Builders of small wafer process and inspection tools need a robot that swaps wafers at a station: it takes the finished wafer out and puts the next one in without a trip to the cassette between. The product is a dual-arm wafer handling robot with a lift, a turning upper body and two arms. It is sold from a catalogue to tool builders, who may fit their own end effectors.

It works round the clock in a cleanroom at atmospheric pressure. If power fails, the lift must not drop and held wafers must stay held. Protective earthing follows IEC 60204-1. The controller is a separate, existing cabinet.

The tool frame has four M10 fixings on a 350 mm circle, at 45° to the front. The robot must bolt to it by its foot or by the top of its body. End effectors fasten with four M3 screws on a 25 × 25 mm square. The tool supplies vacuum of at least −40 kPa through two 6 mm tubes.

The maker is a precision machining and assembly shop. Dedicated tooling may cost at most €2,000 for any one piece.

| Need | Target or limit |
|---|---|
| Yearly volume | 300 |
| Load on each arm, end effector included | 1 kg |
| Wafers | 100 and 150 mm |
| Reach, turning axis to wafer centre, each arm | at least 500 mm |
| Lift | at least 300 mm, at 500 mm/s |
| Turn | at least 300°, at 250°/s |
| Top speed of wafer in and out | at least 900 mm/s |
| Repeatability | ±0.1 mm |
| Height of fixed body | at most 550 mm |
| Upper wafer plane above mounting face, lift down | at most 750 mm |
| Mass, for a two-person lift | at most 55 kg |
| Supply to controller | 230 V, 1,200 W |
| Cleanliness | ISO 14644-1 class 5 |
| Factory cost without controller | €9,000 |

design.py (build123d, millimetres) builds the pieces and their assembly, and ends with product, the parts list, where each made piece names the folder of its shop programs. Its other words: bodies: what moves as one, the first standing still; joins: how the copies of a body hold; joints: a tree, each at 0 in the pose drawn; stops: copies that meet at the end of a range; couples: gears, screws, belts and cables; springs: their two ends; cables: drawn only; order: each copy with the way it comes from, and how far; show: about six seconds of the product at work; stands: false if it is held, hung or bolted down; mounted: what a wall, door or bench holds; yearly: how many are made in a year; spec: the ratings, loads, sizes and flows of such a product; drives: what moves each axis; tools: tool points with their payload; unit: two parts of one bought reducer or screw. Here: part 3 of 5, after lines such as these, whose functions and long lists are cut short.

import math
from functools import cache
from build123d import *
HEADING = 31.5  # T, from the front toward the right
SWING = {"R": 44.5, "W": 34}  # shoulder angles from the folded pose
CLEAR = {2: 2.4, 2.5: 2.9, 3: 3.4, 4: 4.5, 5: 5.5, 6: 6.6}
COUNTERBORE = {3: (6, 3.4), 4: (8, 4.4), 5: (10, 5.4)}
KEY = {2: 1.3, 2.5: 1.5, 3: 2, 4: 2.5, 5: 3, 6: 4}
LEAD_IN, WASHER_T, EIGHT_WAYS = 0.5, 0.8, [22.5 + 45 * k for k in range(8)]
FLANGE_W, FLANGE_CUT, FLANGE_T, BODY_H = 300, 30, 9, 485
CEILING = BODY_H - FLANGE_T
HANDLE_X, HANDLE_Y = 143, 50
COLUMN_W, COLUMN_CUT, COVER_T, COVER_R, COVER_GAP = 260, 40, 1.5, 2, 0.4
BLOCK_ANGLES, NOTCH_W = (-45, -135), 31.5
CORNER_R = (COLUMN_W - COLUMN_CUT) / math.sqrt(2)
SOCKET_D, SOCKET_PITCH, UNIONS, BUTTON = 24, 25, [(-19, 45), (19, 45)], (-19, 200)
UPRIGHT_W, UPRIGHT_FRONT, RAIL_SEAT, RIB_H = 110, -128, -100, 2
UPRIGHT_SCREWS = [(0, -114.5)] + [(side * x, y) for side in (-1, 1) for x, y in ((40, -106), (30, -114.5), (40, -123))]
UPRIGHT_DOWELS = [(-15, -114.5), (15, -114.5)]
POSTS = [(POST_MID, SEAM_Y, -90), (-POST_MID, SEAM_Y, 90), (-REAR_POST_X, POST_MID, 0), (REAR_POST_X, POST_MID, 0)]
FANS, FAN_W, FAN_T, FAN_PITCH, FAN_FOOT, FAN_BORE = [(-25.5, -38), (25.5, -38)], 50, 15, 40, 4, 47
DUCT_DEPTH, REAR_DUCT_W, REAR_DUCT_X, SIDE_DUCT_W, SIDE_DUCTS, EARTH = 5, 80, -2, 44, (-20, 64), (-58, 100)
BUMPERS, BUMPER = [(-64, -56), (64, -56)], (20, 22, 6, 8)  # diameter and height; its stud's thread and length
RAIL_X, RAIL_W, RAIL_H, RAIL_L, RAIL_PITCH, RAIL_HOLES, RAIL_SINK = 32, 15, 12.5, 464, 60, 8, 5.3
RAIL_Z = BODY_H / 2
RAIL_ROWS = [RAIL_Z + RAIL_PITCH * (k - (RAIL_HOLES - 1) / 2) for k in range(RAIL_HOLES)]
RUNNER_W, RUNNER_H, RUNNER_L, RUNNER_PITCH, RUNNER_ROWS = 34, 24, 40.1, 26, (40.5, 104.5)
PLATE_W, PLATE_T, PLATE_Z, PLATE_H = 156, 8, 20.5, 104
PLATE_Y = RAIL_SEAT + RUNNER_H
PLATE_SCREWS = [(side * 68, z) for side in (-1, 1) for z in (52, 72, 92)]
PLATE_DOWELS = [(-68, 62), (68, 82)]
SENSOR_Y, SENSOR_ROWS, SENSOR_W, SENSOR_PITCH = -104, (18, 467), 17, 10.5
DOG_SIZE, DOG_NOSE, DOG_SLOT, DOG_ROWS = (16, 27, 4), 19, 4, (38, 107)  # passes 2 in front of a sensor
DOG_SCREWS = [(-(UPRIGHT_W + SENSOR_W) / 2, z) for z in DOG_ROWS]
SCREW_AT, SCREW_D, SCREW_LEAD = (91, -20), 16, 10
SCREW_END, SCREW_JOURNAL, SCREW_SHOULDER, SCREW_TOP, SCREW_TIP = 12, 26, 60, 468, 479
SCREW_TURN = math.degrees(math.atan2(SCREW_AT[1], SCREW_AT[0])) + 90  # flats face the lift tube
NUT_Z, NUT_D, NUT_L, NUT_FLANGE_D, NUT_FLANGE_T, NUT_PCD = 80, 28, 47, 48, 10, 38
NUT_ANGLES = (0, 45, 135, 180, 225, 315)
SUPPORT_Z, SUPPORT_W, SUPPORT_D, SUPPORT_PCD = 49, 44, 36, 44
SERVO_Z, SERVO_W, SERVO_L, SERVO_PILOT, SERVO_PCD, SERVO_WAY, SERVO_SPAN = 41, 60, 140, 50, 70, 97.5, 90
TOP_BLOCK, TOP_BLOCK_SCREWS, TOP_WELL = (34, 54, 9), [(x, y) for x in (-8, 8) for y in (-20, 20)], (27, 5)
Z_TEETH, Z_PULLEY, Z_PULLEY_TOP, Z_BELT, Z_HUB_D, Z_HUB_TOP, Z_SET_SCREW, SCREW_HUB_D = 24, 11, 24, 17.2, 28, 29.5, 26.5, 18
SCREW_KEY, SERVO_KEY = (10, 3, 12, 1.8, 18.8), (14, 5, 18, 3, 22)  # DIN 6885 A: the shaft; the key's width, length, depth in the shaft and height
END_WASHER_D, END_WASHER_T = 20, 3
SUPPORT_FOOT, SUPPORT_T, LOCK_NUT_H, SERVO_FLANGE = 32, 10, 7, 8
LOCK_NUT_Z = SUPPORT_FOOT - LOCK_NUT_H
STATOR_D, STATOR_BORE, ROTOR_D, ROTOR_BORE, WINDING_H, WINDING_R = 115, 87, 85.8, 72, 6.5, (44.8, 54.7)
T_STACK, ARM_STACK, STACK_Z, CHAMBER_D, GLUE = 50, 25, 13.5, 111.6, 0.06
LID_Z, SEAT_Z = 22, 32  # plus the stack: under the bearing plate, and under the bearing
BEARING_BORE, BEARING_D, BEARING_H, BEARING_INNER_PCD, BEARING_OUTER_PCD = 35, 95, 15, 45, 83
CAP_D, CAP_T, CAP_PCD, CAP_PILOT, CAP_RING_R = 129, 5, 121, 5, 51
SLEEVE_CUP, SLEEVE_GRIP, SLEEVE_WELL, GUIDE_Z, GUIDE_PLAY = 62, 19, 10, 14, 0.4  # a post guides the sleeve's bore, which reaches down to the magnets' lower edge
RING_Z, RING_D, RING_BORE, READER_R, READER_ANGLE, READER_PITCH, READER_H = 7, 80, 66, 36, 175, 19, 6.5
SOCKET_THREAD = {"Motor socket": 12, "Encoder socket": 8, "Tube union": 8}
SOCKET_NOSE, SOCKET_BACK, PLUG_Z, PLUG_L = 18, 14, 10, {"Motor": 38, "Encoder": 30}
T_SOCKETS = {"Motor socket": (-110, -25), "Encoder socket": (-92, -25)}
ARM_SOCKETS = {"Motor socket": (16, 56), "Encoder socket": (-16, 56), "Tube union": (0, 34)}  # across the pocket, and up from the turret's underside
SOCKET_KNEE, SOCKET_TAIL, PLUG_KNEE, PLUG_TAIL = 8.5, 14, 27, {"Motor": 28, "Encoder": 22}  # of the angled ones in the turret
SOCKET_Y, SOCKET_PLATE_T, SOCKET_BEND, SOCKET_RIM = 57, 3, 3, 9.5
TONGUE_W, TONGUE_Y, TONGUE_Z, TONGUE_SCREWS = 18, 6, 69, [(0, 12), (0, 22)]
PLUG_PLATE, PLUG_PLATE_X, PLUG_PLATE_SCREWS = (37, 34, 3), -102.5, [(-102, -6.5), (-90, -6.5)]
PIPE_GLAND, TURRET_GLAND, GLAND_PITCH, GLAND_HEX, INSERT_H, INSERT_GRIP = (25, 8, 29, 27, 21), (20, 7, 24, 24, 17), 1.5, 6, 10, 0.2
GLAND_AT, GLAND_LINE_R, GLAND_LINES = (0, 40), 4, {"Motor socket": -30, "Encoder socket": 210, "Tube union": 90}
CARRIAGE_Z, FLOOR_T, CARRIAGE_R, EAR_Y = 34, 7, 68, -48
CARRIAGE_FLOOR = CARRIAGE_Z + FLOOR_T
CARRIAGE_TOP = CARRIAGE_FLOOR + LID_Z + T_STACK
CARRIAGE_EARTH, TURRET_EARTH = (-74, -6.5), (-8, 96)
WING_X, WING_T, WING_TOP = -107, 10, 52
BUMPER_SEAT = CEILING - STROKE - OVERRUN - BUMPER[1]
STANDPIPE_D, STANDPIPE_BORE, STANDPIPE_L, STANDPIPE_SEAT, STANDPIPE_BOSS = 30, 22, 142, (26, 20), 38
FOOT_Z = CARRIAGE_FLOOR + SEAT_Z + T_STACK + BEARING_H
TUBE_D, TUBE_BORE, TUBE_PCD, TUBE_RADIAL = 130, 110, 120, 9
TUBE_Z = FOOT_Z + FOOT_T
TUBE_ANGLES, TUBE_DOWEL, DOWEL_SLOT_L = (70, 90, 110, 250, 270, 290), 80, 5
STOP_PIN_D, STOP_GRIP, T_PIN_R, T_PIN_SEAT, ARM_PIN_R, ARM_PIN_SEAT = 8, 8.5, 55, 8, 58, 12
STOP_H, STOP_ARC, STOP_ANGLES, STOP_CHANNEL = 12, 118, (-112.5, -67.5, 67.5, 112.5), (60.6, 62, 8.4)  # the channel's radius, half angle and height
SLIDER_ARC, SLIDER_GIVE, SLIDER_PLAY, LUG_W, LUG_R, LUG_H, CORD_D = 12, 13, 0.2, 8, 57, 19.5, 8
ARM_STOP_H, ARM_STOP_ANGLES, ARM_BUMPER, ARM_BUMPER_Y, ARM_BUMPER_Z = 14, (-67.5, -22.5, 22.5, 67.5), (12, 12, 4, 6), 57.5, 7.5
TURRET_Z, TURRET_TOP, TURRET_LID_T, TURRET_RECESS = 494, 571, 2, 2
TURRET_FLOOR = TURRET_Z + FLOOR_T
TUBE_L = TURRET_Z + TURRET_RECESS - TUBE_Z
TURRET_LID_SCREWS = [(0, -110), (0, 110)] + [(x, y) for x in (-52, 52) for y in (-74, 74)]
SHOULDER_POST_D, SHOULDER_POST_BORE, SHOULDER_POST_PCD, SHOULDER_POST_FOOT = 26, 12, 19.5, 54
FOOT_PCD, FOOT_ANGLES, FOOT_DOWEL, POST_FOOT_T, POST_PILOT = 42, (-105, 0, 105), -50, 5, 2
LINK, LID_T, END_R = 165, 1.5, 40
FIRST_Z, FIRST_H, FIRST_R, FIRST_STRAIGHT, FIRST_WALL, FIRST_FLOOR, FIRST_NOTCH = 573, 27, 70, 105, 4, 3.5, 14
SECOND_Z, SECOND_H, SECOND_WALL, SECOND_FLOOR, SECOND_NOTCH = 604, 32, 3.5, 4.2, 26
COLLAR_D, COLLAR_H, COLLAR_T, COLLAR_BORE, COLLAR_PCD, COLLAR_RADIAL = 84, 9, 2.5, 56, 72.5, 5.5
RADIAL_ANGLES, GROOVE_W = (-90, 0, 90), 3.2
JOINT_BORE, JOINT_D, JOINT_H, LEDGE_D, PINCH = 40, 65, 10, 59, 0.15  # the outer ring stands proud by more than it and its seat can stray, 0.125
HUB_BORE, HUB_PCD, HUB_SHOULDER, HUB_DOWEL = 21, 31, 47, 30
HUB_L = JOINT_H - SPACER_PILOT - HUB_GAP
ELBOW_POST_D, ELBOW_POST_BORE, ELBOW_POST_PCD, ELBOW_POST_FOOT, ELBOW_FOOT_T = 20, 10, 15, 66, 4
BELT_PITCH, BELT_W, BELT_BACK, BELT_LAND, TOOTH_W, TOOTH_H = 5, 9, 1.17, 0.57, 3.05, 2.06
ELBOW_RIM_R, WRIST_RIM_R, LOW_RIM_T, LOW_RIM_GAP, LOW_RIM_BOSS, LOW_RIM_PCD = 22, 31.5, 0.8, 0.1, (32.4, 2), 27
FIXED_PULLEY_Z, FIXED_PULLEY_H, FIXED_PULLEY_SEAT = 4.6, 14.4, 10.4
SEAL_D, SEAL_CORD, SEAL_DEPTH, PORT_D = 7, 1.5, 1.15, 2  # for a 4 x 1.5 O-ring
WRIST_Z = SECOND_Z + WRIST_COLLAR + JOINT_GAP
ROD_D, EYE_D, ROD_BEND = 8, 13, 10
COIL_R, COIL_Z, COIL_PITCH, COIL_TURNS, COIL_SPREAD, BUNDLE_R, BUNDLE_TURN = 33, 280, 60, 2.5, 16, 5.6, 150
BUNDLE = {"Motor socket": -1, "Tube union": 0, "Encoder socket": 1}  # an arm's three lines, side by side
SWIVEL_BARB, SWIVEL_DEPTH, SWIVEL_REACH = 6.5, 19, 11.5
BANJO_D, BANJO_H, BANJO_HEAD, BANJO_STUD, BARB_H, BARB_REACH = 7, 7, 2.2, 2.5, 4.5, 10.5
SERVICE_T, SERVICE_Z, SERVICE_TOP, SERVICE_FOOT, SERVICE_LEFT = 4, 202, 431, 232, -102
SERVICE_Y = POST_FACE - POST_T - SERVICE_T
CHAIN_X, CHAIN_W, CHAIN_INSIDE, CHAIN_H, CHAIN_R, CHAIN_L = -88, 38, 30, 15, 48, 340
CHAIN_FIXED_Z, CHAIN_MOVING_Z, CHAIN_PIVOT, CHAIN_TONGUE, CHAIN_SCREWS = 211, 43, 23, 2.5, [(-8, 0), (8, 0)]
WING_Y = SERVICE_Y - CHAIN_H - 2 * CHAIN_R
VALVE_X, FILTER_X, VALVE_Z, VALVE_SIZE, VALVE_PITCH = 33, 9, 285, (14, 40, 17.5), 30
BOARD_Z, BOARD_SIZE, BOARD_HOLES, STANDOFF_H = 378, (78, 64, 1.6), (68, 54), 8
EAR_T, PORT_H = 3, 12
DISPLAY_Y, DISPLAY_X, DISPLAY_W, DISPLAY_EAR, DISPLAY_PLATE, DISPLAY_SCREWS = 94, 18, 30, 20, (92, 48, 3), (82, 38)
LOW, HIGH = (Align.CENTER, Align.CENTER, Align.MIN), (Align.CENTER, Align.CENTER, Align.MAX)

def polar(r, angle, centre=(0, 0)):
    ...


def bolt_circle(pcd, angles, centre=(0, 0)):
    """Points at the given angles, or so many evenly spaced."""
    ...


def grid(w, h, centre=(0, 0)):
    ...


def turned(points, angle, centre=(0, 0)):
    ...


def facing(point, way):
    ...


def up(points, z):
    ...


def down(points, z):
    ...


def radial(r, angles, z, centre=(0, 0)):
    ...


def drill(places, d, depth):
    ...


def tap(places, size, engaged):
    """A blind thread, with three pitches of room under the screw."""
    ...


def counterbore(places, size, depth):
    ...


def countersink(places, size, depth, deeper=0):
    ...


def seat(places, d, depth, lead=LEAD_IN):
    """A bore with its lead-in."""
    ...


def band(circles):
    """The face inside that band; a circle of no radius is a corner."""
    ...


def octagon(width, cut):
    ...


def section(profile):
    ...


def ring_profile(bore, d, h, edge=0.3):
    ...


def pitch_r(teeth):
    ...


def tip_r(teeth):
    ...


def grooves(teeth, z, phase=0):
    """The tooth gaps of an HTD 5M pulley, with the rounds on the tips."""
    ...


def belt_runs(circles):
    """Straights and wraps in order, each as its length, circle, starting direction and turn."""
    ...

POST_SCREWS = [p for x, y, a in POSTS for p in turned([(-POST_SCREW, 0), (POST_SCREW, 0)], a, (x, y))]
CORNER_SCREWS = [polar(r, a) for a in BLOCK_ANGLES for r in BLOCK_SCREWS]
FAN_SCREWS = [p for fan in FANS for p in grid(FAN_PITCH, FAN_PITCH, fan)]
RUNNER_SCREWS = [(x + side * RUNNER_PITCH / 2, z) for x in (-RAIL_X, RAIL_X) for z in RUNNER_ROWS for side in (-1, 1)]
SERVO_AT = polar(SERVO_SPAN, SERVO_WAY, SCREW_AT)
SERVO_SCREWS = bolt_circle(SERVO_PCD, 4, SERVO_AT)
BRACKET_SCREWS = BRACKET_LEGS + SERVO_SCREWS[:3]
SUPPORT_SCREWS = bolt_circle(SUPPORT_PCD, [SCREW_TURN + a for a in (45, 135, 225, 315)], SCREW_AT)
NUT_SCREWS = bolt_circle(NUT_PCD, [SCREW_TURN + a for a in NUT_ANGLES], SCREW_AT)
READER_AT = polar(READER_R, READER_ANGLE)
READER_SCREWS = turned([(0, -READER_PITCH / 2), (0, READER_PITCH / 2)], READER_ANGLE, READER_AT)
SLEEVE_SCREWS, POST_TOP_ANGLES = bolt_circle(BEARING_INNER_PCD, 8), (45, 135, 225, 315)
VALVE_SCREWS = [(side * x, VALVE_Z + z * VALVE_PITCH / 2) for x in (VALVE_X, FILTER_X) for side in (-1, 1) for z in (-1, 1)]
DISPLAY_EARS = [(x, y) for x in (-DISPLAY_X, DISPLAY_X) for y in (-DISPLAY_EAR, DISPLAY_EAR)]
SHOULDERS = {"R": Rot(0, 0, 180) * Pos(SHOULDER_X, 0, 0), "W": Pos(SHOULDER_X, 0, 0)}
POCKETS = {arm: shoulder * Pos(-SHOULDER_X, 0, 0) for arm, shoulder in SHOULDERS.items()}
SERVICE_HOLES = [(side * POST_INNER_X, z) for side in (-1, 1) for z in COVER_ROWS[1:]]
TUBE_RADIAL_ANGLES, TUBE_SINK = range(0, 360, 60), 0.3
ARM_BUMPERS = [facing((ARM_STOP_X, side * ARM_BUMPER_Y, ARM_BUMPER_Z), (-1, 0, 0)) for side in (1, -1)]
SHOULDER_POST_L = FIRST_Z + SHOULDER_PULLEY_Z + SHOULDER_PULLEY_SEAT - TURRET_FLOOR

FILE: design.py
def make_standoff():
    with BuildPart() as standoff:
        with BuildSketch():
            RegularPolygon(5.5 / 2, 6, major_radius=False)
        extrude(amount=STANDOFF_H)
        Cylinder(1.5, 6, align=HIGH)
        drill([Pos(0, 0, STANDOFF_H)], 3, 6)
    return standoff.part


def make_circlip():
    """DIN 471, 10 x 1."""
    with BuildPart() as clip:
        with BuildSketch():
            with Locations((0, 0.36)):
                Circle(6.24)
            with Locations((0, -3)):
                Rectangle(8.4, 4.6, align=(Align.CENTER, Align.MAX))
            Circle(4.8, mode=Mode.SUBTRACT)
            Rectangle(2.4, 9, align=(Align.CENTER, Align.MAX), mode=Mode.SUBTRACT)
        extrude(amount=1)
        drill(up([(-2.7, -6), (2.7, -6)], 1), 1.5, 1)
    return clip.part


def make_o_ring():
    with BuildPart() as ring:
        Torus((SEAL_D - SEAL_CORD) / 2, SEAL_CORD / 2)
    return ring.part


def make_bumper(d, h, stud, length):
    with BuildPart() as bumper:
        revolve(section([(0, -length), (stud / 2, -length, 0.4), (stud / 2, 0), (d / 2, 0), (d / 2, h, 1), (0, h)]), Axis.Z)
    return bumper.part


def make_stop_cord():
    """Drawn as it lies in the channel, 0.3 into the faces at both its ends."""
    more = math.degrees(0.3 / T_PIN_R)
    with BuildPart() as cord:
        with BuildSketch(Plane.XZ.rotated((0, 0, SLIDER_ARC - more))):
            with Locations((CAP_RING_R + CORD_D / 2, CORD_D / 2)):
                Circle(CORD_D / 2)
        revolve(axis=Axis.Z, revolution_arc=STOP_CHANNEL[1] - SLIDER_ARC + 2 * more)
    return cord.part


def key_outline(key, radius):
    """A key's outline on a plane at that radius of its shaft."""
    _, width, length, _, z = key
    with BuildSketch(Plane.YZ.offset(radius)) as outline:
        with Locations((0, z)):
            SlotOverall(length, width, rotation=90)
    return outline.sketch


def key_back(key):
    shaft, width, _, depth, _ = key
    return shaft / 2 - depth + width


def make_end_washer():
    with BuildPart() as washer:
        revolve(section([(0, -END_WASHER_T), (END_WASHER_D / 2, -END_WASHER_T), (END_WASHER_D / 2, 0, LEAD_IN), (0, 0)]), Axis.Z)
        countersink([Pos()], 4, END_WASHER_T)
    return washer.part


def make_key(key):
    shaft, width, _, depth, _ = key
    with BuildPart() as piece:
        extrude(key_outline(key, shaft / 2 - depth), amount=width)
    return piece.part


# ---------------------------------------------------------------- Bought: bearings and guides
def make_ring(bore, d, h, edge=0.3):
    """A ring of a ball bearing, an encoder's ring, a bush or a washer."""
    with BuildPart() as ring:
        revolve(section(ring_profile(bore, d, h, edge)), Axis.Z)
    return ring.part


def crossed_roller_profiles(bore, d, h, pitch, roller):
    """Outer and inner ring; the rollers are one ridge on the inner ring, and the two seals lips on the outer one."""
    p, v, c = pitch / 2, 0.707 * roller, h / 2
    lip = [(p + 0.25, 1.2), (p - 0.2, 1.2), (p - 0.2, 0.2), (p + 1.5, 0.2), (p + 1.5, 0)]
    return ([(d / 2, 0, h / 20), (d / 2, h, h / 20), *[(r, h - z) for r, z in lip[::-1]], (p + 0.25, c + v), (p + 0.25 + v, c), (p + 0.25, c - v), *lip],
            [(bore / 2, 0, h / 20), (p - 0.25, 0), (p - 0.25, c - v), (p, c - v), (p + v, c), (p, c + v), (p - 0.25, c + v), (p - 0.25, h), (bore / 2, h, h / 20)])


DRIVE_BEARING, JOINT_BEARING = crossed_roller_profiles(BEARING_BORE, BEARING_D, BEARING_H, 66, 6), crossed_roller_profiles(JOINT_BORE, JOINT_D, JOINT_H, 52, 3.8)


def make_drive_bearing_outer():
    with BuildPart() as ring:
        revolve(section(DRIVE_BEARING[0]), Axis.Z)
        counterbore(up(bolt_circle(BEARING_OUTER_PCD, 8), BEARING_H), 4, BEARING_H)
    return ring.part


def make_drive_bearing_inner():
    with BuildPart() as ring:
        revolve(section(DRIVE_BEARING[1]), Axis.Z)
        drill(up(bolt_circle(BEARING_INNER_PCD, 8), BEARING_H), 4, BEARING_H)
    return ring.part


def make_joint_bearing(ring):
    with BuildPart() as bearing:
        revolve(section(JOINT_BEARING[ring]), Axis.Z)
    return bearing.part


def rail_section(play=0):
    w, h = RAIL_W / 2 + play, RAIL_H + play
    half = [(w, 0), (w, 4.5), (w - 2, 6), (w - 2, 8), (w, 9.5), (w, h - 1), (w - 1, h)]
    with BuildSketch() as sketch:
        Polygon(*half, *[(-x, y) for x, y in half[::-1]], align=None)
    return sketch.sketch


def make_rail():
    with BuildPart() as rail:
        extrude(rail_section(), amount=RAIL_L / 2, both=True)
        holes = [facing((0, RAIL_H, z - RAIL_Z), (0, 1, 0)) for z in RAIL_ROWS]
        drill(holes, CLEAR[4], RAIL_H)
        drill(holes, 7.5, RAIL_SINK)
    return rail.part


def make_runner():
    with BuildPart() as runner:
        with Locations((0, 4.5, 0)):
            Box(RUNNER_W, RUNNER_H - 4.5, RUNNER_L - 17, align=(Align.CENTER, Align.MIN, Align.CENTER))
            Box(RUNNER_W - 1, RUNNER_H - 5, RUNNER_L, align=(Align.CENTER, Align.MIN, Align.CENTER))
        extrude(rail_section(0.03), amount=RUNNER_L, both=True, mode=Mode.SUBTRACT)
        drill([facing((x, RUNNER_H, 0), (0, 1, 0)) for x in (-RUNNER_PITCH / 2, RUNNER_PITCH / 2)], 4, 6)
    return runner.part


# ---------------------------------------------------------------- Bought: lift drive
def shaft_end(key, end):
    """The keyway, and the thread for the screw that keeps the pulley on."""
    shaft, _, _, depth, _ = key
    extrude(key_outline(key, shaft / 2 - depth), amount=depth, mode=Mode.SUBTRACT)
    tap(down([(0, 0)], end), 4, 9)

def make_ball_screw():
    """The top journal is m5, for its bearing."""
    groove = SCREW_TOP + 8
    with BuildPart() as screw:
        revolve(section([(0, SCREW_END), (5, SCREW_END, LEAD_IN), (5, SCREW_JOURNAL), (6, SCREW_JOURNAL, LEAD_IN), (6, SCREW_SHOULDER), (SCREW_D / 2, SCREW_SHOULDER, LEAD_IN), (SCREW_D / 2, SCREW_TOP, 0.8),
                         (5.005, SCREW_TOP), (5.005, groove), (4.8, groove), (4.8, groove + 1.1), (5, groove + 1.1), (5, SCREW_TIP, LEAD_IN), (0, SCREW_TIP)]), Axis.Z)
        shaft_end(SCREW_KEY, SCREW_END)
    return screw.part


def make_ball_nut():
    with BuildPart() as nut:
        Cylinder(NUT_FLANGE_D / 2, NUT_FLANGE_T, align=HIGH)
        Box(NUT_FLANGE_D, 40, NUT_FLANGE_T, align=HIGH, mode=Mode.INTERSECT)
        Cylinder(NUT_D / 2, NUT_L - NUT_FLANGE_T, align=LOW)
        chamfer(nut.edges().sort_by(Axis.Z)[-1], 0.8)
        drill([Pos(0, 0, NUT_L - NUT_FLANGE_T)], SCREW_D + 0.1, NUT_L)
        counterbore(down(bolt_circle(NUT_PCD, NUT_ANGLES), -NUT_FLANGE_T), 4, NUT_FLANGE_T)
    return nut.part


def make_support_housing():
    """FK12 support unit."""
    with BuildPart() as support:
        with BuildSketch():
            Polygon(*octagon(SUPPORT_W, 6), align=None)
        extrude(amount=SUPPORT_T)
        Cylinder((SUPPORT_D - 0.02) / 2, SUPPORT_Z - SUPPORT_FOOT - 1, align=HIGH)
        drill([Pos(0, 0, SUPPORT_T)], 19.1, SCREW_SHOULDER - SUPPORT_FOOT)
        with Locations((0, 0, -3)):
            Cylinder(12.05, 16.1, mode=Mode.SUBTRACT)
        counterbore(up(bolt_circle(SUPPORT_PCD, (45, 135, 225, 315)), SUPPORT_T), 4, SUPPORT_T)
    return support.part


def make_support_rings():
    """The inner rings of its two angular contact bearings, with their spacers."""
    low, high = SUPPORT_FOOT - SUPPORT_Z, SCREW_SHOULDER - SUPPORT_Z
    with BuildPart() as rings:
        revolve(section([(6, low), (9.5, low), (9.5, -11), (12, -11), (12, 5), (9.5, 5), (9.5, high), (6, high)]), Axis.Z)
    return rings.part


SERVO_PLUGS = {"motor": (-12, 12), "encoder": (12, 12), "brake": (0, -12)}


def make_servo_case():
    with BuildPart() as servo:
        with BuildSketch():
            RectangleRounded(SERVO_W, SERVO_W, 5)
        extrude(amount=SERVO_FLANGE)
        with BuildSketch():
            Polygon(*octagon(SERVO_W, 18), align=None)
        extrude(amount=SERVO_L - 25)
        Cylinder(SERVO_W / 2 - 2, SERVO_L - 8, align=LOW)
        with Locations(*up(SERVO_PLUGS.values(), SERVO_L)):
            Box(14, 14, 8, align=HIGH)
        Cylinder(SERVO_PILOT / 2, 3, align=HIGH)
        drill(down([(0, 0)], -3), SERVO_KEY[0] + 0.1, 43)
        drill(up(bolt_circle(SERVO_PCD, (45, 135, 225, 315)), SERVO_FLANGE), CLEAR[5], SERVO_FLANGE)
    return servo.part


def make_servo_shaft():
    r = SERVO_KEY[0] / 2
    with BuildPart() as shaft:
        revolve(section([(0, Z_PULLEY), (r, Z_PULLEY, LEAD_IN), (r, SERVO_Z + 39.95), (0, SERVO_Z + 39.95)]), Axis.Z)
        shaft_end(SERVO_KEY, Z_PULLEY)
    return shaft.part


def keyed_bore(key, top):
    shaft, width = key[:2]
    seat(up([(0, 0)], top), shaft, top - Z_PULLEY)
    Box(key_back(key) + 0.2, width, top, align=(Align.MIN, Align.CENTER, Align.MIN), mode=Mode.SUBTRACT)


def make_screw_pulley():
    """Its two flanges guide the belt. The end screw clamps its hub on 140 mm2 of the lock nut's face, and its set screw, in a tooth gap, bears on the key."""
    low, high, r = Z_BELT - 5.2, Z_BELT + 5.2, tip_r(Z_TEETH)
    with BuildPart() as pulley:
        revolve(section([(0, Z_PULLEY), (21, Z_PULLEY), (21, low), (r, low), (r, high), (21, high), (21, Z_PULLEY_TOP),
                         (SCREW_HUB_D / 2, Z_PULLEY_TOP), (SCREW_HUB_D / 2, LOCK_NUT_Z), (0, LOCK_NUT_Z)]), Axis.Z)
        extrude(grooves(Z_TEETH, low), amount=high - low, mode=Mode.SUBTRACT)
        keyed_bore(SCREW_KEY, LOCK_NUT_Z)
        drill(radial(r, [0], Z_BELT), 3, r)
    return pulley.part


def make_motor_pulley():
    """Has no flanges, so it slides into the belt and out again with the motor; its set screw bears on the key."""
    r = tip_r(Z_TEETH)
    with BuildPart() as pulley:
        revolve(section([(0, Z_PULLEY), (r, Z_PULLEY), (r, Z_PULLEY_TOP), (Z_HUB_D / 2, Z_PULLEY_TOP), (Z_HUB_D / 2, Z_HUB_TOP), (0, Z_HUB_TOP)]), Axis.Z)
        extrude(grooves(Z_TEETH, Z_PULLEY), amount=Z_PULLEY_TOP - Z_PULLEY, mode=Mode.SUBTRACT)
        keyed_bore(SERVO_KEY, Z_HUB_TOP)
        drill(radial(Z_HUB_D / 2, [0], Z_SET_SCREW), 4, Z_HUB_D / 2)
    return pulley.part


def make_belt(circles, gap):
    """Drawn round its pulleys, the first of which has a tooth gap in the direction gap."""
    runs = belt_runs(circles)
    length = sum(run[0] for run in runs)
    teeth, land = round(length / BELT_PITCH), 0.03 - BELT_LAND

    def point(s, out):
        s %= length
        for run, circle, way, turn in runs:
            if s <= run:
                return polar(circle[2] + out, way + turn * s / run, circle) if turn else polar(s, way + 90, polar(circle[2] + out, way, circle))
            s -= run

    middles = [math.radians(gap - runs[0][2]) * circles[0][2] + k * length / teeth for k in range(teeth)]
    with BuildPart() as belt:
        with BuildSketch():
            add(band([(x, y, r + BELT_BACK) for x, y, r in circles]))
            add(band([(x, y, r + land) for x, y, r in circles]), mode=Mode.SUBTRACT)
            with Locations(*[point(s, land - TOOTH_H + TOOTH_W / 2) for s in middles]):
                Circle(TOOTH_W / 2 - 0.005)
        extrude(amount=BELT_W / 2, both=True)
    return belt.part


Z_CIRCLES = [(0, 0, pitch_r(Z_TEETH)), (SERVO_SPAN, 0, pitch_r(Z_TEETH))]


# ---------------------------------------------------------------- Bought: direct drives
def make_stator(stack):
    """Laminations with both potted end windings."""
    inner, outer = WINDING_R
    with BuildPart() as stator:
        revolve(section([(STATOR_BORE / 2, 0), (inner, 0), (inner, -WINDING_H, 2), (outer, -WINDING_H, 2), (outer, 0), (STATOR_D / 2, 0), (STATOR_D / 2, stack),
                         (outer, stack), (outer, stack + WINDING_H, 2), (inner, stack + WINDING_H, 2), (inner, stack), (STATOR_BORE / 2, stack)]), Axis.Z)
        with PolarLocations(STATOR_BORE / 2, 24):
            Box(2.4, 1.2, stack, align=LOW, mode=Mode.SUBTRACT)
    return stator.part


def make_rotor(stack):
    with BuildPart() as rotor:
        with BuildSketch(Plane.XY.offset(-2)):
            Circle(ROTOR_D / 2)
            Circle(ROTOR_BORE / 2, mode=Mode.SUBTRACT)
            with PolarLocations(ROTOR_D / 2, 28):
                Rectangle(7.6, 0.5, mode=Mode.SUBTRACT)
        extrude(amount=stack + 4)
    return rotor.part


def make_encoder_reader():
    with BuildPart() as reader:
        Box(14, READER_PITCH + 7, 2.5, align=LOW)
        Box(14, READER_PITCH - 6, READER_H, align=LOW)
        drill(up([(0, -READER_PITCH / 2), (0, READER_PITCH / 2)], 2.5), CLEAR[2.5], 2.5)
    return reader.part


# ---------------------------------------------------------------- Bought: electrics and vacuum
def make_fan_frame():
    with BuildPart() as frame:
        with BuildSketch():
            RectangleRounded(FAN_W, FAN_W, 3.4)
            Circle(FAN_BORE / 2, mode=Mode.SUBTRACT)
        extrude(amount=FAN_T)
        Cylinder(12, 2, align=LOW)
        with PolarLocations(18, 3, -90):
            Box(13, 3.8, 2, align=LOW)
        holes = up(grid(FAN_PITCH, FAN_PITCH), FAN_T)
        drill(holes, 3.5, FAN_T)
        drill(holes, 6.5, FAN_T - FAN_FOOT)
    return frame.part


def make_fan_rotor():
    with BuildPart() as rotor:
        with Locations((0, 0, FAN_T / 2 + 1)):
            Cylinder(12, FAN_T - 2.8)
            with PolarLocations(16.4, 7):
                Box(11.6, 11, 0.8, rotation=(50, 0, 0))
    return rotor.part


def make_limit_sensor():
    """Its screws go down along z; it looks along +y."""
    with BuildPart() as sensor:
        with Locations((0, -6, 0)):
            Box(SENSOR_W, 28, SENSOR_W, align=(Align.CENTER, Align.MIN, Align.MIN))
        drill(up([(-SENSOR_PITCH / 2, 0), (SENSOR_PITCH / 2, 0)], SENSOR_W), CLEAR[3], SENSOR_W)
    return sensor.part


def make_socket():
    with BuildPart() as socket:
        with BuildSketch():
            RectangleRounded(SOCKET_PITCH + 7, SOCKET_PITCH + 7, 3.5)
        extrude(amount=2.5)
        Cylinder(SOCKET_D / 2, 14, align=HIGH)
        Cylinder(SOCKET_D / 2, 18, align=LOW)
        drill([Pos(0, 0, 18)], SOCKET_D - 4, 12)
        with Locations((0, SOCKET_D / 2 - 2, 18)):  # key
            Box(2, 2, 12, align=HIGH)
        drill(up(grid(SOCKET_PITCH, SOCKET_PITCH), 2.5), CLEAR[3], 2.5)
    return socket.part


def make_bulkhead_union():
    """Push-in at both ends, for 6 mm tube."""
    with BuildPart() as union:
        with BuildSketch():
            RegularPolygon(7, 6, major_radius=False)
        extrude(amount=8)
        Cylinder(5.5, 12, align=LOW)
        Cylinder(6, 16, align=HIGH)
        drill([Pos(0, 0, 12)], 6, 28)
    return union.part


def make_brake_button():
    with BuildPart() as button:
        revolve(section([(0, -24), (6.5, -24), (6.5, -14), (8, -14), (8, 0), (9.5, 0), (9.5, 2.5, 1), (6.2, 2.5), (6.2, 1.5), (6, 1.5), (6, 2.2), (0, 2.2)]), Axis.Z)
    return button.part


def make_drive_socket(d, angled=False, bore=0):
    """Goes through its plate from behind, and takes a nut and then the plug; with a bore it is a push-in union. If it is angled, its line leaves along +y."""
    tail = [facing((0, SOCKET_TAIL, -SOCKET_KNEE), (0, 1, 0))]
    with BuildPart() as socket:
        revolve(section([(0, -SOCKET_BACK), (d / 2, -SOCKET_BACK, LEAD_IN), (d / 2, -3), (d / 2 + 1.5, -3), (d / 2 + 1.5, 0), (d / 2, 0), (d / 2, SOCKET_NOSE, LEAD_IN), (0, SOCKET_NOSE)]), Axis.Z)
        if angled:
            with Locations(*tail):
                Cylinder(0.4 * d, SOCKET_TAIL, align=HIGH)
        if bore:
            drill([Pos(0, 0, SOCKET_NOSE)], bore, SOCKET_NOSE)
            drill([Pos()], bore - 1, SOCKET_KNEE)
            drill(tail, bore, SOCKET_TAIL + bore / 2)
        else:
            drill([Pos(0, 0, SOCKET_NOSE)], d - 3, 6)
            with Locations((0, d / 2 - 1.5, SOCKET_NOSE)):  # key
                Box(1.5, 1.5, 6, align=HIGH)
    return socket.part


def make_drive_plug(kind):
    r, top = SOCKET_THREAD[f"{kind} socket"] / 2, PLUG_Z + PLUG_L[kind]
    with BuildPart() as plug:
        revolve(section([(0, SOCKET_NOSE), (r, SOCKET_NOSE), (r, PLUG_Z), (r + 1.5, PLUG_Z, 0.3), (r + 1.5, top - 10), (r - 1, top), (0, top)]), Axis.Z)
    return plug.part


def make_angled_plug(kind):
    """Its lead leaves along +y. Only its coupling nut turns, which is drawn as one with the body."""
    r, nut = SOCKET_THREAD[f"{kind} socket"] / 2, SOCKET_NOSE + 2
    with BuildPart() as plug:
        revolve(section([(0, SOCKET_NOSE), (r, SOCKET_NOSE), (r, PLUG_Z), (r + 1.5, PLUG_Z, 0.3), (r + 1.5, nut, 0.3), (r + 0.5, nut), (r + 0.5, PLUG_KNEE + r + 1, 1), (0, PLUG_KNEE + r + 1)]), Axis.Z)
        with Locations(facing((0, PLUG_TAIL[kind], PLUG_KNEE), (0, 1, 0))):
            Cylinder(r - 0.5, PLUG_TAIL[kind], align=HIGH)
    return plug.part


def make_chain_bracket():
    """A tongue with a comb for the cable ties, and two cheeks; the chain leaves along +y."""
    with BuildPart() as bracket:
        with BuildSketch(Plane.YZ):
            with Locations((CHAIN_PIVOT, CHAIN_H / 2)):
                Circle(CHAIN_H / 2)
                Rectangle(CHAIN_PIVOT - 10, CHAIN_H, align=(Align.MAX, Align.CENTER))
        extrude(amount=CHAIN_W / 2, both=True)
        Box(CHAIN_INSIDE, 4 * CHAIN_PIVOT, CHAIN_H, align=LOW, mode=Mode.SUBTRACT)
        with BuildSketch():
            Rectangle(CHAIN_INSIDE, 28)
            with Locations((0, -14)):
                with GridLocations(6, 1, 4, 1):
                    Rectangle(2, 12, mode=Mode.SUBTRACT)
        extrude(amount=CHAIN_TONGUE)
        countersink(up(CHAIN_SCREWS, CHAIN_TONGUE), 3, CHAIN_TONGUE)
    return bracket.part


def make_gland(gland):
    """Body and cap nut in one, as tightened on the insert."""
    d, length, across, height, insert = gland
    bore, top, round_r = insert / 2 - 1, height - 1, across / 2 - 0.3
    with BuildPart() as body:
        revolve(section([(bore, -length, LEAD_IN), (d / 2, -length, LEAD_IN), (d / 2, 0), (round_r, 0), (round_r, height, 2), (bore, height), (bore, top), (insert / 2, top), (insert / 2, top - INSERT_H), (bore, top - INSERT_H)]), Axis.Z)
        with BuildSketch(Plane.XY, Plane.XY.offset(height / 2)):
            RegularPolygon(across / 2, 6, major_radius=False)
            Circle(round_r - 1, mode=Mode.SUBTRACT)
        extrude(amount=GLAND_HEX)
    return body.part


def make_gland_insert(gland, lines):
    """Slit to each hole; the cap nut squeezes it onto every line. lines are their places and diameters."""
    top = gland[3] - 1
    with BuildPart() as insert:
        with Locations((0, 0, top)):
            Cylinder(gland[4] / 2, INSERT_H, align=HIGH)
        for at, d in lines:
            drill(up([at], top), d - INSERT_GRIP, INSERT_H)
    return insert.part


def make_harness_bush():
    return make_gland_insert(PIPE_GLAND, [(polar(BUNDLE_R, half + 60 * k), LINES[name][0]) for half in (0, 180) for name, k in BUNDLE.items()])


def make_turret_bush():
    return make_gland_insert(TURRET_GLAND, [(polar(GLAND_LINE_R, -angle), LINES[name][0]) for name, angle in GLAND_LINES.items()])


def make_ring_terminal():
    with BuildPart() as terminal:
        extrude(band([(0, 0, 4), (0, 8, 2)]), amount=0.8)
        with Locations((0, 7, 0)):
            Box(4.4, 8, 4.4, align=(Align.CENTER, Align.MIN, Align.MIN))
        drill([Pos(0, 0, 0.8)], 4.3, 0.8)
    return terminal.part


PORT_Y = VALVE_PITCH / 2 - 3.5


def make_vacuum_block(round_body):
    width, length, height = VALVE_SIZE
    with BuildPart() as block:
        Box(width, length, EAR_T, align=LOW)
        Box(width, 2 * PORT_Y, height, align=LOW)
        if round_body:
            fillet(block.edges().filter_by(Axis.Y).group_by(Axis.Z)[-1], 6)
        drill(up([(0, -VALVE_PITCH / 2), (0, VALVE_PITCH / 2)], EAR_T), CLEAR[3], EAR_T)
    return block.part


SWITCH_DEPTH, BEZEL_T = 28, 2.5


def make_vacuum_switch():
    """Its face lies flush in the plate and its ears under it, clear of the turret at the lift's lowest."""
    with BuildPart() as switch:
        Box(DISPLAY_W, DISPLAY_W, SWITCH_DEPTH, align=HIGH)
        with BuildSketch(Plane.XY.offset(-DISPLAY_PLATE[2])):
            RectangleRounded(DISPLAY_W + 4, 2 * DISPLAY_EAR + 6, 2)
        extrude(amount=-BEZEL_T)
        with Locations((0, 4, 0)):  # display
            Box(DISPLAY_W - 4, 16, 0.4, align=HIGH, mode=Mode.SUBTRACT)
        drill(up([(x, -10) for x in (-9, 0, 9)], 0), 5, 0.3)  # keys
        drill(up([(0, -DISPLAY_EAR), (0, DISPLAY_EAR)], -DISPLAY_PLATE[2]), CLEAR[2.5], BEZEL_T)
    return switch.part


def make_swivel_body():
    """A rotary vacuum union's fixed part, with a barb below for 4 mm tube."""
    r, land = ELBOW_POST_BORE / 2 + 0.02, FIXED_PULLEY_SEAT - FIXED_PULLEY_H
    with BuildPart() as body:
        revolve(section([(0.8, -SWIVEL_DEPTH), (1.4, -SWIVEL_DEPTH), (1.4, -12), (r - 0.3, -12, 0.3), (r - 0.3, land), (r, land, 0.2), (r, 0), (2.53, 0), (2.53, -10), (0.8, -10)]), Axis.Z)
    return body.part


def make_swivel_head():
    """Its turning part, which the tube takes round with the second link; the barb points along +x."""
    with BuildPart() as head:
        revolve(section([(0, -9.95), (2.5, -9.95), (2.5, 0.05), (4.5, 0.05), (4.5, SWIVEL_BARB + 3, 0.5), (0, SWIVEL_BARB + 3)]), Axis.Z)
        tip = [facing((SWIVEL_REACH, 0, SWIVEL_BARB), (1, 0, 0))]
        with Locations(*tip):
            Cylinder(1.4, SWIVEL_REACH - 3, align=HIGH)
        drill(tip, 1.6, SWIVEL_REACH)
        drill(down([(0, 0)], -10), 1.8, SWIVEL_BARB + 11)
    return head.part


def make_barb_elbow():
    """A banjo ring for 4 mm tube, which stays put while its screw is tightened; the barb points along +x, and its two gaskets are one with it."""
    with BuildPart() as elbow:
        Cylinder(BANJO_D / 2, BANJO_H, align=LOW)
        tip = [facing((BARB_REACH, 0, BARB_H), (1, 0, 0))]
        with Locations(*tip):
            Cylinder(1.4, BARB_REACH, align=HIGH)
        drill(tip, 1.6, BARB_REACH)
        drill([Pos(0, 0, BANJO_H)], 3.05, BANJO_H)
        drill([Pos(0, 0, BARB_H + 1.5)], 5, 3)
    return elbow.part


def make_banjo_screw():
    """M3, hollow up to a cross hole."""
    length = BANJO_H + BANJO_STUD
    with BuildPart() as screw:
        revolve(section([(0, -length), (1.5, -length, 0.3), (1.5, 0), (BANJO_D / 2, 0), (BANJO_D / 2, BANJO_HEAD, 0.4), (0, BANJO_HEAD)]), Axis.Z)
        with BuildSketch(Plane.XY.offset(BANJO_HEAD)):
            RegularPolygon(KEY[3] / 2, 6, major_radius=False)
        extrude(amount=-1.5, mode=Mode.SUBTRACT)
        drill(down([(0, 0)], -length), 1.6, BANJO_STUD + BARB_H + 1)
        drill(radial(1.5, [0], BARB_H - BANJO_H), 1.4, 1.5)
    return screw.part


# ---------------------------------------------------------------- Places, in the order of assembly
X, Y, Z = Vector(1, 0, 0), Vector(0, 1, 0), Vector(0, 0, 1)
COPIES, JOINS = {}, []


def fit(name, body, *places):
    """Notes copies of a piece on a body, and gives their names."""
    first = len(COPIES.setdefault(name, []))
    COPIES[name] += [(body, place) for place in places]
    return [f"{name}-{k + 1}" for k in range(first, len(COPIES[name]))]


def places(name):
    return [place for _, place in COPIES[name]]


def xyz(v):
    return [round(c, 4) + 0.0 for c in v]


def spot(frame, point=(0, 0, 0)):
    return (frame * Pos(*point)).position


def heading(frame, way):
    return (spot(frame, tuple(way)) - spot(frame)).normalized()


def on(frame, local):
    return [frame * place for place in local]


def put(copies, way=Z, travel=40):
    return [{"put": copies, "from": xyz(way), "travel": travel}]


def start(copies):
    return [{"put": copies}]


def thread_in(copies):
    # an endless belt is bent and laid over its pulleys
    return [{"put": copies, "in_place": "threaded"}]


def group(name, steps, way=Z, travel=40):
    return [{"group": name, "steps": steps}] + put(["@" + name], way, travel)


def screw_in(name, body, places, travel=30):
    """Each copy goes in along its own axis; those that are parallel in one step."""
    ways = {}
    for copy, place in zip(fit(name, body, *places), places):
        ways.setdefault(tuple(xyz(heading(place, Z))), []).append(copy)
    return [step for way, copies in ways.items() for step in put(copies, way, travel)]


def joined(copies, to, how):
    JOINS.extend([copy, to[0], how] for copy in copies)
    return copies


def dowels(name, body, places, host, depth):
    """Pressed so deep into holes that open at places."""
    steps = screw_in(name, body, [place * Pos(0, 0, -depth) for place in places], 25)
    joined([copy for step in steps for copy in step["put"]], host, "press")
    return steps


def sunk(local, size):
    return [place * Pos(0, 0, -COUNTERBORE[size][1]) for place in local]


TURRET = Rot(0, 0, HEADING)
TOP, ROOF = Pos(0, 0, BODY_H - FLANGE_T), Pos(0, 0, BODY_H)
SERVICE = Plane.XZ.offset(-SERVICE_Y - SERVICE_T).location
SERVICE_FACE = SERVICE * Pos(0, 0, SERVICE_T)
BOARD = SERVICE_FACE * Pos(0, BOARD_Z, STANDOFF_H)
PANEL = Plane.XZ.offset(-COLUMN_W / 2).location
SCREW, SERVO = Pos(*SCREW_AT), Pos(*SERVO_AT)
SHAFTS = Rot(0, 0, SERVO_WAY - 90)
SERVO_CASE = SERVO * Pos(0, 0, SERVO_Z) * Rot(0, 0, 45)
T_FLOOR = Pos(0, 0, CARRIAGE_FLOOR)
SENSORS = [Plane(origin=(-UPRIGHT_W / 2, SENSOR_Y, z), x_dir=Z, z_dir=-X).location for z in SENSOR_ROWS]
SWITCHES = [ROOF * Pos(x, DISPLAY_Y) for x in (-DISPLAY_X, DISPLAY_X)]
ARM_POCKETS = {arm: TURRET * pocket * Pos(0, 0, TURRET_Z) for arm, pocket in POCKETS.items()}
EARTH_TAGS = {"base": Pos(*EARTH, FLANGE_T) * Rot(0, 0, -90), "T": Pos(*CARRIAGE_EARTH, CARRIAGE_Z) * Rot(180, 0, 0),
              **{arm: pocket * Pos(*TURRET_EARTH, FLOOR_T) * Rot(0, 0, -90) for arm, pocket in ARM_POCKETS.items()}}
DRIVE_SOCKETS = {"T": {name: Pos(*at, WING_TOP) for name, at in T_SOCKETS.items()},
                 **{arm: {name: pocket * Pos(x, SOCKET_Y - SOCKET_PLATE_T, z) * Rot(-90, 0, 0) for name, (x, z) in ARM_SOCKETS.items()} for arm, pocket in ARM_POCKETS.items()}}
PIPE_TOP = Pos(0, 0, CARRIAGE_Z + STANDPIPE_L) * Rot(0, 0, HEADING + BUNDLE_TURN)
T_STOP_PLACE = Pos(0, 0, CARRIAGE_TOP + CAP_T) * Rot(0, 0, 90)


def frames(arm):
    """Floor of the motor chamber, both links, and the wrist."""
    shoulder, swing = TURRET * SHOULDERS[arm], SWING[arm]
    first = shoulder * Rot(0, 0, swing)
    second = first * Pos(LINK, 0, 0) * Rot(0, 0, 180 - 2 * swing)
    return shoulder * Pos(0, 0, TURRET_FLOOR), first * Pos(0, 0, FIRST_Z), second * Pos(0, 0, SECOND_Z), Pos(spot(second, (LINK, 0, WRIST_Z))) * TURRET


def base_steps():
    steps = start(fit("Base flange", "column", Pos()))
    for k, fan in enumerate(up(FANS, FLANGE_T)):
        steps += put(fit("Fan frame", "column", fan) + fit("Fan rotor", f"fan {k + 1}", fan))
    steps += screw_in("Cap screw M3x8", "column", up(FAN_SCREWS, FLANGE_T + FAN_FOOT)) + earth_steps("base", "column")
    upright = fit("Upright", "column", Pos(0, 0, FLANGE_T))
    guide = start(upright) + dowels("Dowel 5x14", "column", down(UPRIGHT_DOWELS, FLANGE_T) + up(UPRIGHT_DOWELS, CEILING), upright, 8.5)
    guide += put(fit("Rail", "column", *[Pos(x, RAIL_SEAT, RAIL_Z) for x in (-RAIL_X, RAIL_X)]), Y)
    guide += screw_in("Cap screw M4x16", "column", [facing((x, RAIL_SEAT + RAIL_H - RAIL_SINK, z), Y) for x in (-RAIL_X, RAIL_X) for z in RAIL_ROWS])
    for z in RUNNER_ROWS[::-1]:
        guide += put(fit("Runner", "carriage", *[Pos(x, RAIL_SEAT, z) for x in (-RAIL_X, RAIL_X)]), -Z, z + RUNNER_L)
    plate = Plane.XZ.offset(-PLATE_Y - PLATE_T).location
    guide += put(fit("Carriage plate", "carriage", plate), Y)
    guide += screw_in("Cap screw M4x8", "carriage", on(plate, sunk(down(RUNNER_SCREWS, 0), 4)))
    dogs = on(plate, [place * Rot(0, 0, turn) for place, turn in zip(up(DOG_SCREWS, PLATE_T), (0, 180))])
    guide += put(fit("Limit dog", "carriage", *dogs), -Y) + screw_in("Button screw M4x10", "carriage", [dog * Pos(0, 0, DOG_SIZE[2]) for dog in dogs])
    return steps + group("guide", guide) + screw_in("Cap screw M5x12", "column", sunk(down(UPRIGHT_SCREWS, 0), 5))


def drive_steps(axis, floor, housing, fixed, turning, turn):
    """Builds a direct drive and its end stop into a chamber; turn is where its rotor stands."""
    size, stack = ("T", T_STACK) if axis == "T" else ("Arm", ARM_STACK)
    spun, face = floor * Rot(0, 0, turn), Pos(0, 0, SEAT_Z + stack)
    steps = put(fit("Encoder reader", fixed, floor * Pos(*READER_AT) * Rot(0, 0, READER_ANGLE)), travel=80)
    steps += screw_in("Button screw M2.5x6", fixed, on(floor, up(READER_SCREWS, 2.5)), 80)
    stator = joined(fit(f"{size} stator", fixed, floor * Pos(0, 0, STACK_Z)), housing, "glue")
    steps += put(stator, travel=80)
    sleeve = fit(f"{size} sleeve", turning, spun)
    rotor = joined(fit(f"{size} rotor", turning, spun * Pos(0, 0, STACK_Z)), sleeve, "glue")
    MOTORS[axis] = stator + rotor
    spindle = start(sleeve) + put(rotor, -Z, 70) + put(joined(fit("Encoder ring", turning, spun * Pos(0, 0, RING_Z)), sleeve, "glue"), -Z)
    unit = start(fit("Bearing plate", fixed, floor * Pos(0, 0, LID_Z + stack)))
    unit += put(fit("Drive bearing outer", fixed, floor * face) + fit("Drive bearing inner", turning, spun * face))
    unit += screw_in("Cap screw M4x20", fixed, on(floor * face, sunk(up(bolt_circle(BEARING_OUTER_PCD, 8), BEARING_H), 4)))
    unit += group(f"{axis} spindle", spindle, -Z, 50)
    unit += screw_in("Cap screw M4x25", turning, on(spun * face, down(SLEEVE_SCREWS, -SLEEVE_GRIP)), 90)
    steps += group(f"{axis} rotor unit", unit, travel=STANDPIPE_L)
    rim = floor * Pos(0, 0, LID_Z + stack + CAP_T)
    place, angles = (T_STOP_PLACE, STOP_ANGLES) if axis == "T" else (rim, ARM_STOP_ANGLES)
    steps += screw_in("Countersunk screw M3x12", fixed, on(place, up(bolt_circle(CAP_PCD, [a for a in EIGHT_WAYS if a not in angles and a - 360 not in angles]), 0)))
    if axis == "T":
        steps += put(fit("Stop slider", "T stop", place)) + put(fit("Stop cord", fixed, place, place * Rot(0, 0, -SLIDER_ARC - STOP_CHANNEL[1]))) + put(fit("Stop block", fixed, place))
    else:
        steps += group(f"{axis} stop", start(fit("Shoulder stop", fixed, place)) + screw_in("Shoulder bumper", fixed, on(place, ARM_BUMPERS), 15))
    return steps + screw_in("Cap screw M3x20", fixed, on(place, up(bolt_circle(CAP_PCD, angles), STOP_GRIP)))


def earth_steps(tag, body):
    """Earths the base or a motor's housing, at a spot that is masked from the anodising."""
    place = EARTH_TAGS[tag]
    return put(fit("Earth terminal", body, place), heading(place, Z), 80) + screw_in("Cap screw M4x6", body, [place * Pos(0, 0, 0.8)], 80)


def socket_steps(axis, body, plate):
    """The harness ends in these; each goes through a plate of that thickness and gets its nut."""
    steps = []
    for name, place in DRIVE_SOCKETS[axis].items():
        piece = f"Angled {name.lower()}" if axis in SWING and name in T_SOCKETS else name
        steps += put(fit(piece, body, place), heading(place, -Z), 25) + screw_in(f"Socket nut M{SOCKET_THREAD[name]}", body, [place * Pos(0, 0, plate)], 80)
    return steps


def plug_steps(axis, body):
    steps = []
    for kind in PLUG_L:
        place = DRIVE_SOCKETS[axis][f"{kind} socket"]
        if axis in SWING:
            steps.append({"put": fit(f"Angled {kind.lower()} plug", body, place), "path": [xyz((SOCKET_NOSE - PLUG_Z + 2) * heading(place, Z)), [0, 0, 70]]})
        else:
            steps += screw_in(f"{kind} plug", body, [place], 70)
    return steps


def chain_steps(body, place):
    return put(fit("Chain bracket", body, place), heading(place, Z), 20) + screw_in("Countersunk screw M3x6", body, on(place, up(CHAIN_SCREWS, CHAIN_TONGUE)), 20)


def pulley_steps(pulley, key, body, shaft):
    """Key, pulley, and the washer and screw that keep it on its hanging shaft."""
    steps, end = put(fit(key, body, shaft), heading(shaft, X), 10) + put(fit(pulley, body, shaft), -Z), on(shaft, down([(0, 0)], Z_PULLEY - END_WASHER_T))
    return steps + put(fit("End washer", body, *end), -Z) + screw_in("Countersunk screw M4x12", body, end)

def lift_steps():
    carriage = fit("Carriage", "carriage", Pos(0, 0, CARRIAGE_Z))
    steps = start(carriage) + dowels("Dowel 5x14", "carriage", [facing((x, PLATE_Y + PLATE_T, z), -Y) for x, z in PLATE_DOWELS], carriage, 8.5)
    pipe = joined(fit("Standpipe", "carriage", Pos(0, 0, CARRIAGE_Z)), carriage, "press")
    steps += put(pipe, travel=80) + drive_steps("T", T_FLOOR, carriage, "carriage", "turret", HEADING)
    steps += screw_in("Bumper", "carriage", down(BUMPERS, CARRIAGE_Z) + up(BUMPERS, BUMPER_SEAT))
    steps += put(fit("Plug plate", "carriage", Pos(0, 0, WING_TOP))) + screw_in("Cap screw M4x10", "carriage", up(PLUG_PLATE_SCREWS, WING_TOP + PLUG_PLATE[2]))
    steps += earth_steps("T", "carriage") + socket_steps("T", "carriage", PLUG_PLATE[2]) + plug_steps("T", "carriage")
    steps += chain_steps("carriage", Plane(origin=(CHAIN_X, WING_Y, CHAIN_MOVING_Z), x_dir=-X, z_dir=Y).location)
    foot, tube = fit("Tube foot", "turret", TURRET * Pos(0, 0, FOOT_Z)), fit("Lift tube", "turret", TURRET * Pos(0, 0, TUBE_Z))
    steps += group("foot", start(foot) + dowels("Dowel 8x16", "turret", on(TURRET, down([(0, -T_PIN_R)], FOOT_Z + 1)), foot, T_PIN_SEAT), travel=60)
    steps += screw_in("Cap screw M4x16", "turret", on(TURRET, up(bolt_circle(BEARING_INNER_PCD, 8), FOOT_Z + 9)))
    steps += put(fit("Harness gland", "carriage", PIPE_TOP) + fit("Harness bush", "carriage", PIPE_TOP))
    steps += put(tube) + screw_in("Countersunk screw M5x16", "turret", on(TURRET, radial(TUBE_D / 2 - TUBE_SINK, TUBE_RADIAL_ANGLES, TUBE_Z + TUBE_RADIAL)))
    steps += dowels("Dowel 4x12", "turret", on(TURRET, up([polar(TUBE_PCD / 2, TUBE_DOWEL)], TUBE_Z + TUBE_L)), tube, 7.5)
    steps += put(fit("Ball screw", "ball screw", SCREW * SHAFTS) + fit("Ball nut", "carriage", SCREW * Pos(0, 0, NUT_Z) * Rot(0, 0, SCREW_TURN)), -Z, SCREW_TIP)
    steps += screw_in("Cap screw M4x16", "carriage", sunk(down(NUT_SCREWS, NUT_Z - NUT_FLANGE_T), 4))
    support = SCREW * Pos(0, 0, SUPPORT_Z) * Rot(0, 0, SCREW_TURN)
    drive = start(fit("Drive bracket", "column", Pos(0, 0, FLANGE_T)))
    drive += put(fit("Support housing", "column", support) + fit("Support rings", "ball screw", support))
    drive += screw_in("Cap screw M4x16", "column", sunk(up(SUPPORT_SCREWS, SUPPORT_Z + SUPPORT_T), 4))
    steps += group("lift drive", drive, -Z, SCREW_SHOULDER)
    steps += put(fit("Lock nut", "ball screw", SCREW * Pos(0, 0, LOCK_NUT_Z)), -Z) + pulley_steps("Screw pulley", "Screw key", "ball screw", SCREW * SHAFTS)
    steps += screw_in("Set screw M3x10", "ball screw", on(SCREW * SHAFTS, radial(key_back(SCREW_KEY) + 10, [0], Z_BELT)))
    steps += thread_in(fit("Lift belt", "column", SCREW * Pos(0, 0, Z_BELT) * Rot(0, 0, SERVO_WAY)))  # slack, before the motor comes
    servo = start(fit("Servo case", "column", SERVO_CASE) + fit("Servo shaft", "servo shaft", SERVO * SHAFTS)) + pulley_steps("Motor pulley", "Motor key", "servo shaft", SERVO * SHAFTS)
    servo += screw_in("Set screw M4x6", "servo shaft", on(SERVO * SHAFTS, radial(key_back(SERVO_KEY) + 6, [0], Z_SET_SCREW)))
    steps += group("servo", servo) + put(fit("Washer M4", "column", *up(SERVO_SCREWS, SERVO_Z + SERVO_FLANGE)))
    steps += screw_in("Cap screw M4x16", "column", up(SERVO_SCREWS, SERVO_Z + SERVO_FLANGE + WASHER_T))
    steps += put(joined(fit("Top bearing inner", "ball screw", SCREW * Pos(0, 0, SCREW_TOP)), ["Ball screw-1"], "press") + fit("Top bearing outer", "column", SCREW * Pos(0, 0, SCREW_TOP)))
    steps += put(joined(fit("Circlip", "ball screw", SCREW * Pos(0, 0, SCREW_TOP + 8)), ["Ball screw-1"], "snap"))
    steps = [{"group": "lift", "steps": steps}, {"put": ["@lift"], "path": [[0, 10, 0], [0, 0, BODY_H]]}]
    steps += screw_in("Cap screw M6x20", "carriage", [facing((x, PLATE_Y, z), -Y) for x, z in PLATE_SCREWS])
    steps += screw_in("Cap screw M5x12", "column", sunk(down(BRACKET_SCREWS, 0), 5))
    steps += put(fit("Limit sensor", "column", *SENSORS), -X)
    return steps + screw_in("Cap screw M3x25", "column", [s * Pos(side * SENSOR_PITCH / 2, 0, SENSOR_W) for s in SENSORS for side in (-1, 1)])


def frame_steps():
    posts = fit("Post", "column", *[Pos(x, y, FLANGE_T) * Rot(0, 0, a) for x, y, a in POSTS])
    service = start(fit("Service plate", "column", SERVICE))
    for name, x in (("Vacuum valve", VALVE_X), ("Vacuum filter", FILTER_X)):
        service += put(fit(name, "column", *on(SERVICE_FACE, up([(-x, VALVE_Z), (x, VALVE_Z)], 0))), -Y)
    service += screw_in("Cap screw M3x6", "column", on(SERVICE_FACE, up(VALVE_SCREWS, EAR_T)))
    service += screw_in("Standoff", "column", on(BOARD, up(grid(*BOARD_HOLES), -STANDOFF_H)))
    service += put(fit("Interconnect board", "column", BOARD), -Y) + screw_in("Cap screw M3x6", "column", on(BOARD, up(grid(*BOARD_HOLES), BOARD_SIZE[2])))
    service += chain_steps("column", SERVICE_FACE * Pos(CHAIN_X, CHAIN_FIXED_Z))
    service += put(posts[2:], Y) + screw_in("Cap screw M4x10", "column", on(SERVICE_FACE, up(SERVICE_HOLES, 0)))
    steps = group("rear frame", service, Y, 60) + put(posts[:1], X) + put(posts[1:2], -X)
    steps += screw_in("Cap screw M5x12", "column", sunk(down(POST_SCREWS, 0), 5))
    steps += put(fit("Corner block", "column", *[Rot(0, 0, a) * Pos(CORNER_R, 0, FLANGE_T) for a in BLOCK_ANGLES]))
    steps += screw_in("Cap screw M3x12", "column", sunk(down(CORNER_SCREWS, 0), 3))
    steps += put(fit("Screw top block", "column", SCREW * Pos(0, 0, CEILING - TOP_BLOCK[2])))
    roof = start(fit("Top flange", "column", TOP))
    roof += put(fit("Corner block", "column", *[Rot(0, 0, a) * Pos(CORNER_R, 0, CEILING) * Rot(180, 0, 0) for a in BLOCK_ANGLES]), -Z)
    roof += screw_in("Cap screw M3x12", "column", sunk(up(CORNER_SCREWS, BODY_H), 3))
    display = start(fit("Display plate", "column", ROOF * Pos(0, DISPLAY_Y, -DISPLAY_PLATE[2]))) + put(fit("Vacuum switch", "column", *SWITCHES), -Z)
    display += screw_in("Button screw M2.5x5", "column", on(ROOF * Pos(0, DISPLAY_Y), down(DISPLAY_EARS, -DISPLAY_PLATE[2] - BEZEL_T)))
    roof += group("display", display) + screw_in("Countersunk screw M3x8", "column", up(grid(*DISPLAY_SCREWS, (0, DISPLAY_Y)), BODY_H))
    steps += group("roof", roof, travel=80) + screw_in("Cap screw M5x12", "column", sunk(up(UPRIGHT_SCREWS + POST_SCREWS, BODY_H), 5))
    steps += screw_in("Cap screw M4x12", "column", sunk(up(turned(TOP_BLOCK_SCREWS, 0, SCREW_AT), BODY_H), 4))
    for side, place in (("right", ROOF * Pos(HANDLE_X, 0)), ("left", Rot(0, 0, 180) * ROOF * Pos(HANDLE_X, 0))):
        handle, eyes = fit("Handle", "column", place), on(place, up([(0, -HANDLE_Y), (0, HANDLE_Y)], 0))
        steps += group(f"{side} handle", start(handle) + put(joined(fit("Handle eye", "column", *eyes), handle, "weld"), heading(place, -X)))
        steps += screw_in("Cap screw M5x16", "column", [eye * Pos(0, 0, ROD_D) for eye in eyes])
    return steps


def turret_steps():
    """Both drives are built in on the bench. The harness is clamped in the glands before the turret goes on the tube, and its sockets follow the turret's screws."""
    turret = fit("Turret", "turret", TURRET * Pos(0, 0, TURRET_Z))
    steps = start(turret)
    for arm, pocket in ARM_POCKETS.items():
        floor, gland = frames(arm)[0], on(pocket, down([GLAND_AT], TURRET_RECESS))
        steps += dowels("Dowel 3x8", "turret", on(floor, up([polar(FOOT_PCD / 2, FOOT_DOWEL)], 0)), turret, 4.5)
        post = fit("Shoulder post", "turret", floor)
        steps += group(f"{arm} post", start(post) + dowels("Dowel 3x8", "turret", [floor * Pos(SHOULDER_POST_PCD / 2, 0, SHOULDER_POST_L)], post, 4.8), travel=80)
        steps += screw_in("Cap screw M4x12", "turret", on(floor, up(bolt_circle(FOOT_PCD, FOOT_ANGLES), POST_FOOT_T)), 90)
        steps += drive_steps(arm, floor, turret, "turret", f"{arm} first link", SWING[arm])
        steps += put(fit("Turret gland", "turret", *gland) + fit("Turret bush", "turret", *gland), -Z)
    steps = group("turret", steps) + screw_in("Cap screw M5x16", "turret", on(TURRET, up(bolt_circle(TUBE_PCD, TUBE_ANGLES), TURRET_FLOOR)), 80)
    for arm, pocket in ARM_POCKETS.items():
        steps += earth_steps(arm, "turret") + group(f"{arm} sockets", start(fit("Socket bracket", "turret", pocket)) + socket_steps(arm, "turret", SOCKET_PLATE_T), travel=70)
        steps += screw_in("Button screw M4x10", "turret", on(pocket, up(TONGUE_SCREWS, TONGUE_Z + SOCKET_PLATE_T)))
        steps += plug_steps(arm, "turret") + put(fit("Turret lid", "turret", pocket * Pos(0, 0, TURRET_TOP - TURRET_LID_T - TURRET_Z)))
    return steps + screw_in("Button screw M2.5x8", "turret", on(TURRET, up(TURRET_LID_SCREWS, TURRET_TOP)))


def joint_steps(end, collar, fixed, turning, pulley, hub):
    """Bearing, collar, pulley and spacer at a link's far end; hub is the pulley's place."""
    top, ring = end * Pos(0, 0, collar), end * Pos(0, 0, collar - COLLAR_T - JOINT_H)
    steps = put(fit("Joint bearing outer", fixed, ring) + fit("Joint bearing inner", turning, ring)) + put(fit("Collar", fixed, top))
    steps += screw_in("Countersunk screw M3x8", fixed, on(top, up(bolt_circle(COLLAR_PCD, EIGHT_WAYS), 0)))
    steps += screw_in("Button screw M2.5x6", fixed, on(top, radial(COLLAR_D / 2, RADIAL_ANGLES, -COLLAR_RADIAL)))
    wheel = fit(pulley, turning, hub)
    shoulder = spot(ring).Z - spot(hub).Z
    steps += group(f"{turning} pulley", start(wheel) + dowels("Dowel 3x16", turning, on(hub, up([polar(HUB_PCD / 2, HUB_DOWEL)], shoulder + HUB_L)), wheel, 5.5), -Z)
    return steps + put(fit("Spacer ring", turning, hub * Pos(0, 0, shoulder + JOINT_H)))


def flange_steps(name, body, hub):
    return put(fit(name, body, hub), -Z, 15) + screw_in("Countersunk screw M2x6", body, on(hub, down(bolt_circle(LOW_RIM_PCD, 3), -LOW_RIM_GAP - LOW_RIM_T)), 15)
